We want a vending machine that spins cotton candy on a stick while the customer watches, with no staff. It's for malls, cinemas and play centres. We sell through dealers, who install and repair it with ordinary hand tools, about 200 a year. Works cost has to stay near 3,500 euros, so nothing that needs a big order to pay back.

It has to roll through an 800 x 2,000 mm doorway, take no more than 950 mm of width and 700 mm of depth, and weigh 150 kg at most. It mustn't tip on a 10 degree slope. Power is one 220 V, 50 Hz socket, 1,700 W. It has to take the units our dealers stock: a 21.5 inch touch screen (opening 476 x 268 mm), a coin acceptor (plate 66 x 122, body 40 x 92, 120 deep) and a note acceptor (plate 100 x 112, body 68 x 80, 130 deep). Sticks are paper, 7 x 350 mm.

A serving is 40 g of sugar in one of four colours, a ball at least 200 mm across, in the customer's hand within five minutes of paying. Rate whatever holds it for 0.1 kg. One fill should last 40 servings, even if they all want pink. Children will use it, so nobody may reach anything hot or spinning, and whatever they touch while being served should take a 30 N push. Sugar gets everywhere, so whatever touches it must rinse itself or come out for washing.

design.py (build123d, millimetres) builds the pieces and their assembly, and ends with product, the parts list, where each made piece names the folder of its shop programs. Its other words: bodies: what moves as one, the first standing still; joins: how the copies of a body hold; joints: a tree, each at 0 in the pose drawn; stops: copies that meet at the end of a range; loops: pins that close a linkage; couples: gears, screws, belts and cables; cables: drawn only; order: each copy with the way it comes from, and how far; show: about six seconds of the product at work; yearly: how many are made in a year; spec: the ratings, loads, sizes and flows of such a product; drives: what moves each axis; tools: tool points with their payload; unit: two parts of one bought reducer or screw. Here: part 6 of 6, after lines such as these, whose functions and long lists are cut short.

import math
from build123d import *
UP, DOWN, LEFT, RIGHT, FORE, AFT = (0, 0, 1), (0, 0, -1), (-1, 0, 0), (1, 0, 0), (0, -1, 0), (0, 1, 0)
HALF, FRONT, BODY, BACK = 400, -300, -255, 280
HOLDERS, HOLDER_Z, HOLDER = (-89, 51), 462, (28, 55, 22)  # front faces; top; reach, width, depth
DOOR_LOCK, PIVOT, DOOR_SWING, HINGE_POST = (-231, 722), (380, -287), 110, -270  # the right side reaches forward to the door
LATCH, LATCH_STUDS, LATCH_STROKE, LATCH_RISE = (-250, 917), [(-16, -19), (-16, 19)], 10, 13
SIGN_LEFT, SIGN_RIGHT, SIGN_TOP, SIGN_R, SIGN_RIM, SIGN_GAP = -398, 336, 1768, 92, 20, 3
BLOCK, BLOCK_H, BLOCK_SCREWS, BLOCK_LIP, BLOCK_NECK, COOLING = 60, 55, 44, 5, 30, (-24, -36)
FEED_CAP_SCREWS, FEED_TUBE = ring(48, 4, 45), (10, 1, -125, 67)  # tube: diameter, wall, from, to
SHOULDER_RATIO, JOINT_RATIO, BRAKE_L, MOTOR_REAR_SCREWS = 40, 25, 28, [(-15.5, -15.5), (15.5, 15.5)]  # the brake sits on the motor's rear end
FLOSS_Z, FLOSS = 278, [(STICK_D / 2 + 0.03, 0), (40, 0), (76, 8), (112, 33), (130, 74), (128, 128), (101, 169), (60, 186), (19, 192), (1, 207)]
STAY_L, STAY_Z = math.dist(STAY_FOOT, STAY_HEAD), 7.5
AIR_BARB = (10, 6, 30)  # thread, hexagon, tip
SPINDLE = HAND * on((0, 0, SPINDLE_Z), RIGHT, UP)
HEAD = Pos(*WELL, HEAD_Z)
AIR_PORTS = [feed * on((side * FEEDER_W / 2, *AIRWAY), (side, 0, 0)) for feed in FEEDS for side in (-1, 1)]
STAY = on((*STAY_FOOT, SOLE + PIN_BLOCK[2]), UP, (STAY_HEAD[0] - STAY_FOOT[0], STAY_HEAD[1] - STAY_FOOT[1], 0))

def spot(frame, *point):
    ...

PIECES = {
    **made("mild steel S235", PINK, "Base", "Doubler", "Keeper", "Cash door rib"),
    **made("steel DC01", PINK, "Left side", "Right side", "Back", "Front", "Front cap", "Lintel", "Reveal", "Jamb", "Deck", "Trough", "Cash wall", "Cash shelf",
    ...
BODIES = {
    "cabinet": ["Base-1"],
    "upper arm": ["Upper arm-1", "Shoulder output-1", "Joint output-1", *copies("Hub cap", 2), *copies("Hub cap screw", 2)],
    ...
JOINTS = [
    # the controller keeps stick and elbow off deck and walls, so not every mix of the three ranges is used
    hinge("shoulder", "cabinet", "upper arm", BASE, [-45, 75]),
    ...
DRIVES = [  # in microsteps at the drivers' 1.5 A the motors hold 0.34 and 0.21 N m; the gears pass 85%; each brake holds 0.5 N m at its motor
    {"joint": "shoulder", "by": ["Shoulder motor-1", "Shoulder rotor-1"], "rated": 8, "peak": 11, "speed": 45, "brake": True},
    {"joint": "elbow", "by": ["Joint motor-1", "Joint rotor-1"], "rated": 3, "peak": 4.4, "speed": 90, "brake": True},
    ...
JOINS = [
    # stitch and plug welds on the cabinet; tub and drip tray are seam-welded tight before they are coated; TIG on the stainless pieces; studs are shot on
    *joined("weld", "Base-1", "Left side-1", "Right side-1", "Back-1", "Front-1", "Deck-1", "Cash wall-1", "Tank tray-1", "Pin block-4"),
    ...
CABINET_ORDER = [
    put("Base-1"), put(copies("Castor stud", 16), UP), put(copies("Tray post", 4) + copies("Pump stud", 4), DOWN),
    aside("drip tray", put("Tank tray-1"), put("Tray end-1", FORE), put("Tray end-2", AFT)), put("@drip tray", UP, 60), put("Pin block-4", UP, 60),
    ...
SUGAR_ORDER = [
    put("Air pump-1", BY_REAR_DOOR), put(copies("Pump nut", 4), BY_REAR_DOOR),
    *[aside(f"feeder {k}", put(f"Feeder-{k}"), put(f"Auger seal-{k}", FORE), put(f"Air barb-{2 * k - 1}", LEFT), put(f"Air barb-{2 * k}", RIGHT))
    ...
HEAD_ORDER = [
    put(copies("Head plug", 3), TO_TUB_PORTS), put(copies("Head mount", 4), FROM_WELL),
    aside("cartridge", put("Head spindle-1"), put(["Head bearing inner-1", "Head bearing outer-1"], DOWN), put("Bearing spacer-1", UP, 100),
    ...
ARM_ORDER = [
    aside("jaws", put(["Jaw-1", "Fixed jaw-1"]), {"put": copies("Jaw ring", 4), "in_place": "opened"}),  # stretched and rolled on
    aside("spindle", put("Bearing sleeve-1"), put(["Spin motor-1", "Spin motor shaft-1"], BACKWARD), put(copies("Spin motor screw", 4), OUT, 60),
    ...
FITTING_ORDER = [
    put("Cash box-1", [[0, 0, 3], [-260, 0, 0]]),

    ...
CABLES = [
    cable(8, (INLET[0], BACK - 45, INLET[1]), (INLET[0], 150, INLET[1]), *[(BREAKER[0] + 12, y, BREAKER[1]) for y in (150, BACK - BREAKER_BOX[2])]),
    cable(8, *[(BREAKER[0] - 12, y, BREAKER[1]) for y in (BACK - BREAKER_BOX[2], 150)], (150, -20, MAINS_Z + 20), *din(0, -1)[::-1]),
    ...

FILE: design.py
product = {
    "name": "Automatic cotton candy vending machine",
    "yearly": 200,
    "pieces": PIECES,
    "bodies": BODIES,
    "joins": JOINS,
    "joints": JOINTS,
    "drives": DRIVES,
    "couples": [{"follows": "head", "drive": "head motor", "between": ["Head pulley-1", "Motor pulley-1"], "belt": "Belt-1"},
                {"follows": "shoulder rotor", "drive": "shoulder", "ratio": SHOULDER_RATIO, "between": ["Shoulder rotor-1", "Shoulder output-1"], "unit": True},
                {"follows": "elbow rotor", "drive": "elbow", "ratio": -JOINT_RATIO, "between": ["Joint rotor-1", "Joint output-1"], "unit": True},
                {"follows": "wrist rotor", "drive": "wrist", "ratio": JOINT_RATIO, "between": ["Joint rotor-2", "Joint output-2"], "unit": True}],
    "loops": [{"between": ["stay rod", "door"], "at": spot(STAY, STAY_L, 0, STAY_Z), "axis": UP}],
    "stops": [{"joint": "door", "at": 0, "between": ["Door back-1", "Door buffer-1"]},
              {"joint": "door", "at": DOOR_SWING, "between": ["Stay rod-1", "Stay sleeve-1"]}],
    "tools": [{"on": "Chuck-1", "at": spot(SPINDLE, 0, 0, FLOSS_Z + 100), "payload_kg": 0.1}],
    "cables": CABLES,
    "order": CABINET_ORDER + SUGAR_ORDER + HEAD_ORDER + ARM_ORDER + FITTING_ORDER,
    # The floss is wound for two minutes, with the head at 5000 rpm; the stick slows from 600 to 300 rpm as it grows, and so stays under its critical speed
    "show": [
        {"move": {"shoulder": 10, "elbow": -45, "wrist": 26, "spin": 720, "head motor": 1440, "sugar 1": 180}, "seconds": 1.3},
        {"move": {"shoulder": 30, "elbow": -45, "wrist": 14, "spin": 1800, "head motor": 3600, "sugar 1": 360}, "seconds": 1.2},
        {"move": {"shoulder": 22, "elbow": -80, "wrist": 85, "spin": 2880, "head motor": 5760, "sugar 2": 240}, "seconds": 1.4},
        {"move": {"shoulder": 0, "elbow": -20, "wrist": 96, "spin": 3240}, "seconds": 1.4},
        {"move": {"latch": LATCH_STROKE}, "seconds": 0.2},
        {"move": {"hatch": 85}, "seconds": 1},
    ],
    "spec": {"grams": 130000,
             "size": [2 * HALF + HOLDER[0], None, SIGN_TOP], "volts": 220, "watts": 1700, "hot": {"Head cup-1": 220, "Heater-1": 120},
             "flows": [{"of": "water", "bar": 3, "bore": 3, "in": spot(HEAD, COOLING[0], -BLOCK / 2 - 12, COOLING[1]),
                        "out": spot(HEAD, COOLING[0], BLOCK / 2 + 12, COOLING[1])},
                       {"of": "air", "bar": 0.06, "bore": 7, "in": spot(AIR_PORTS[0], 0, 0, AIR_BARB[2] - 2), "out": spot(AIR_PORTS[1], 0, 0, AIR_BARB[2] - 2)},
                       {"of": "air", "bar": 0.06, "bore": 7, "in": spot(HEAD, 0, 0, FEED_TUBE[2] + 2), "out": spot(HEAD, 0, 0, FEED_TUBE[3] - 2)}]},
}
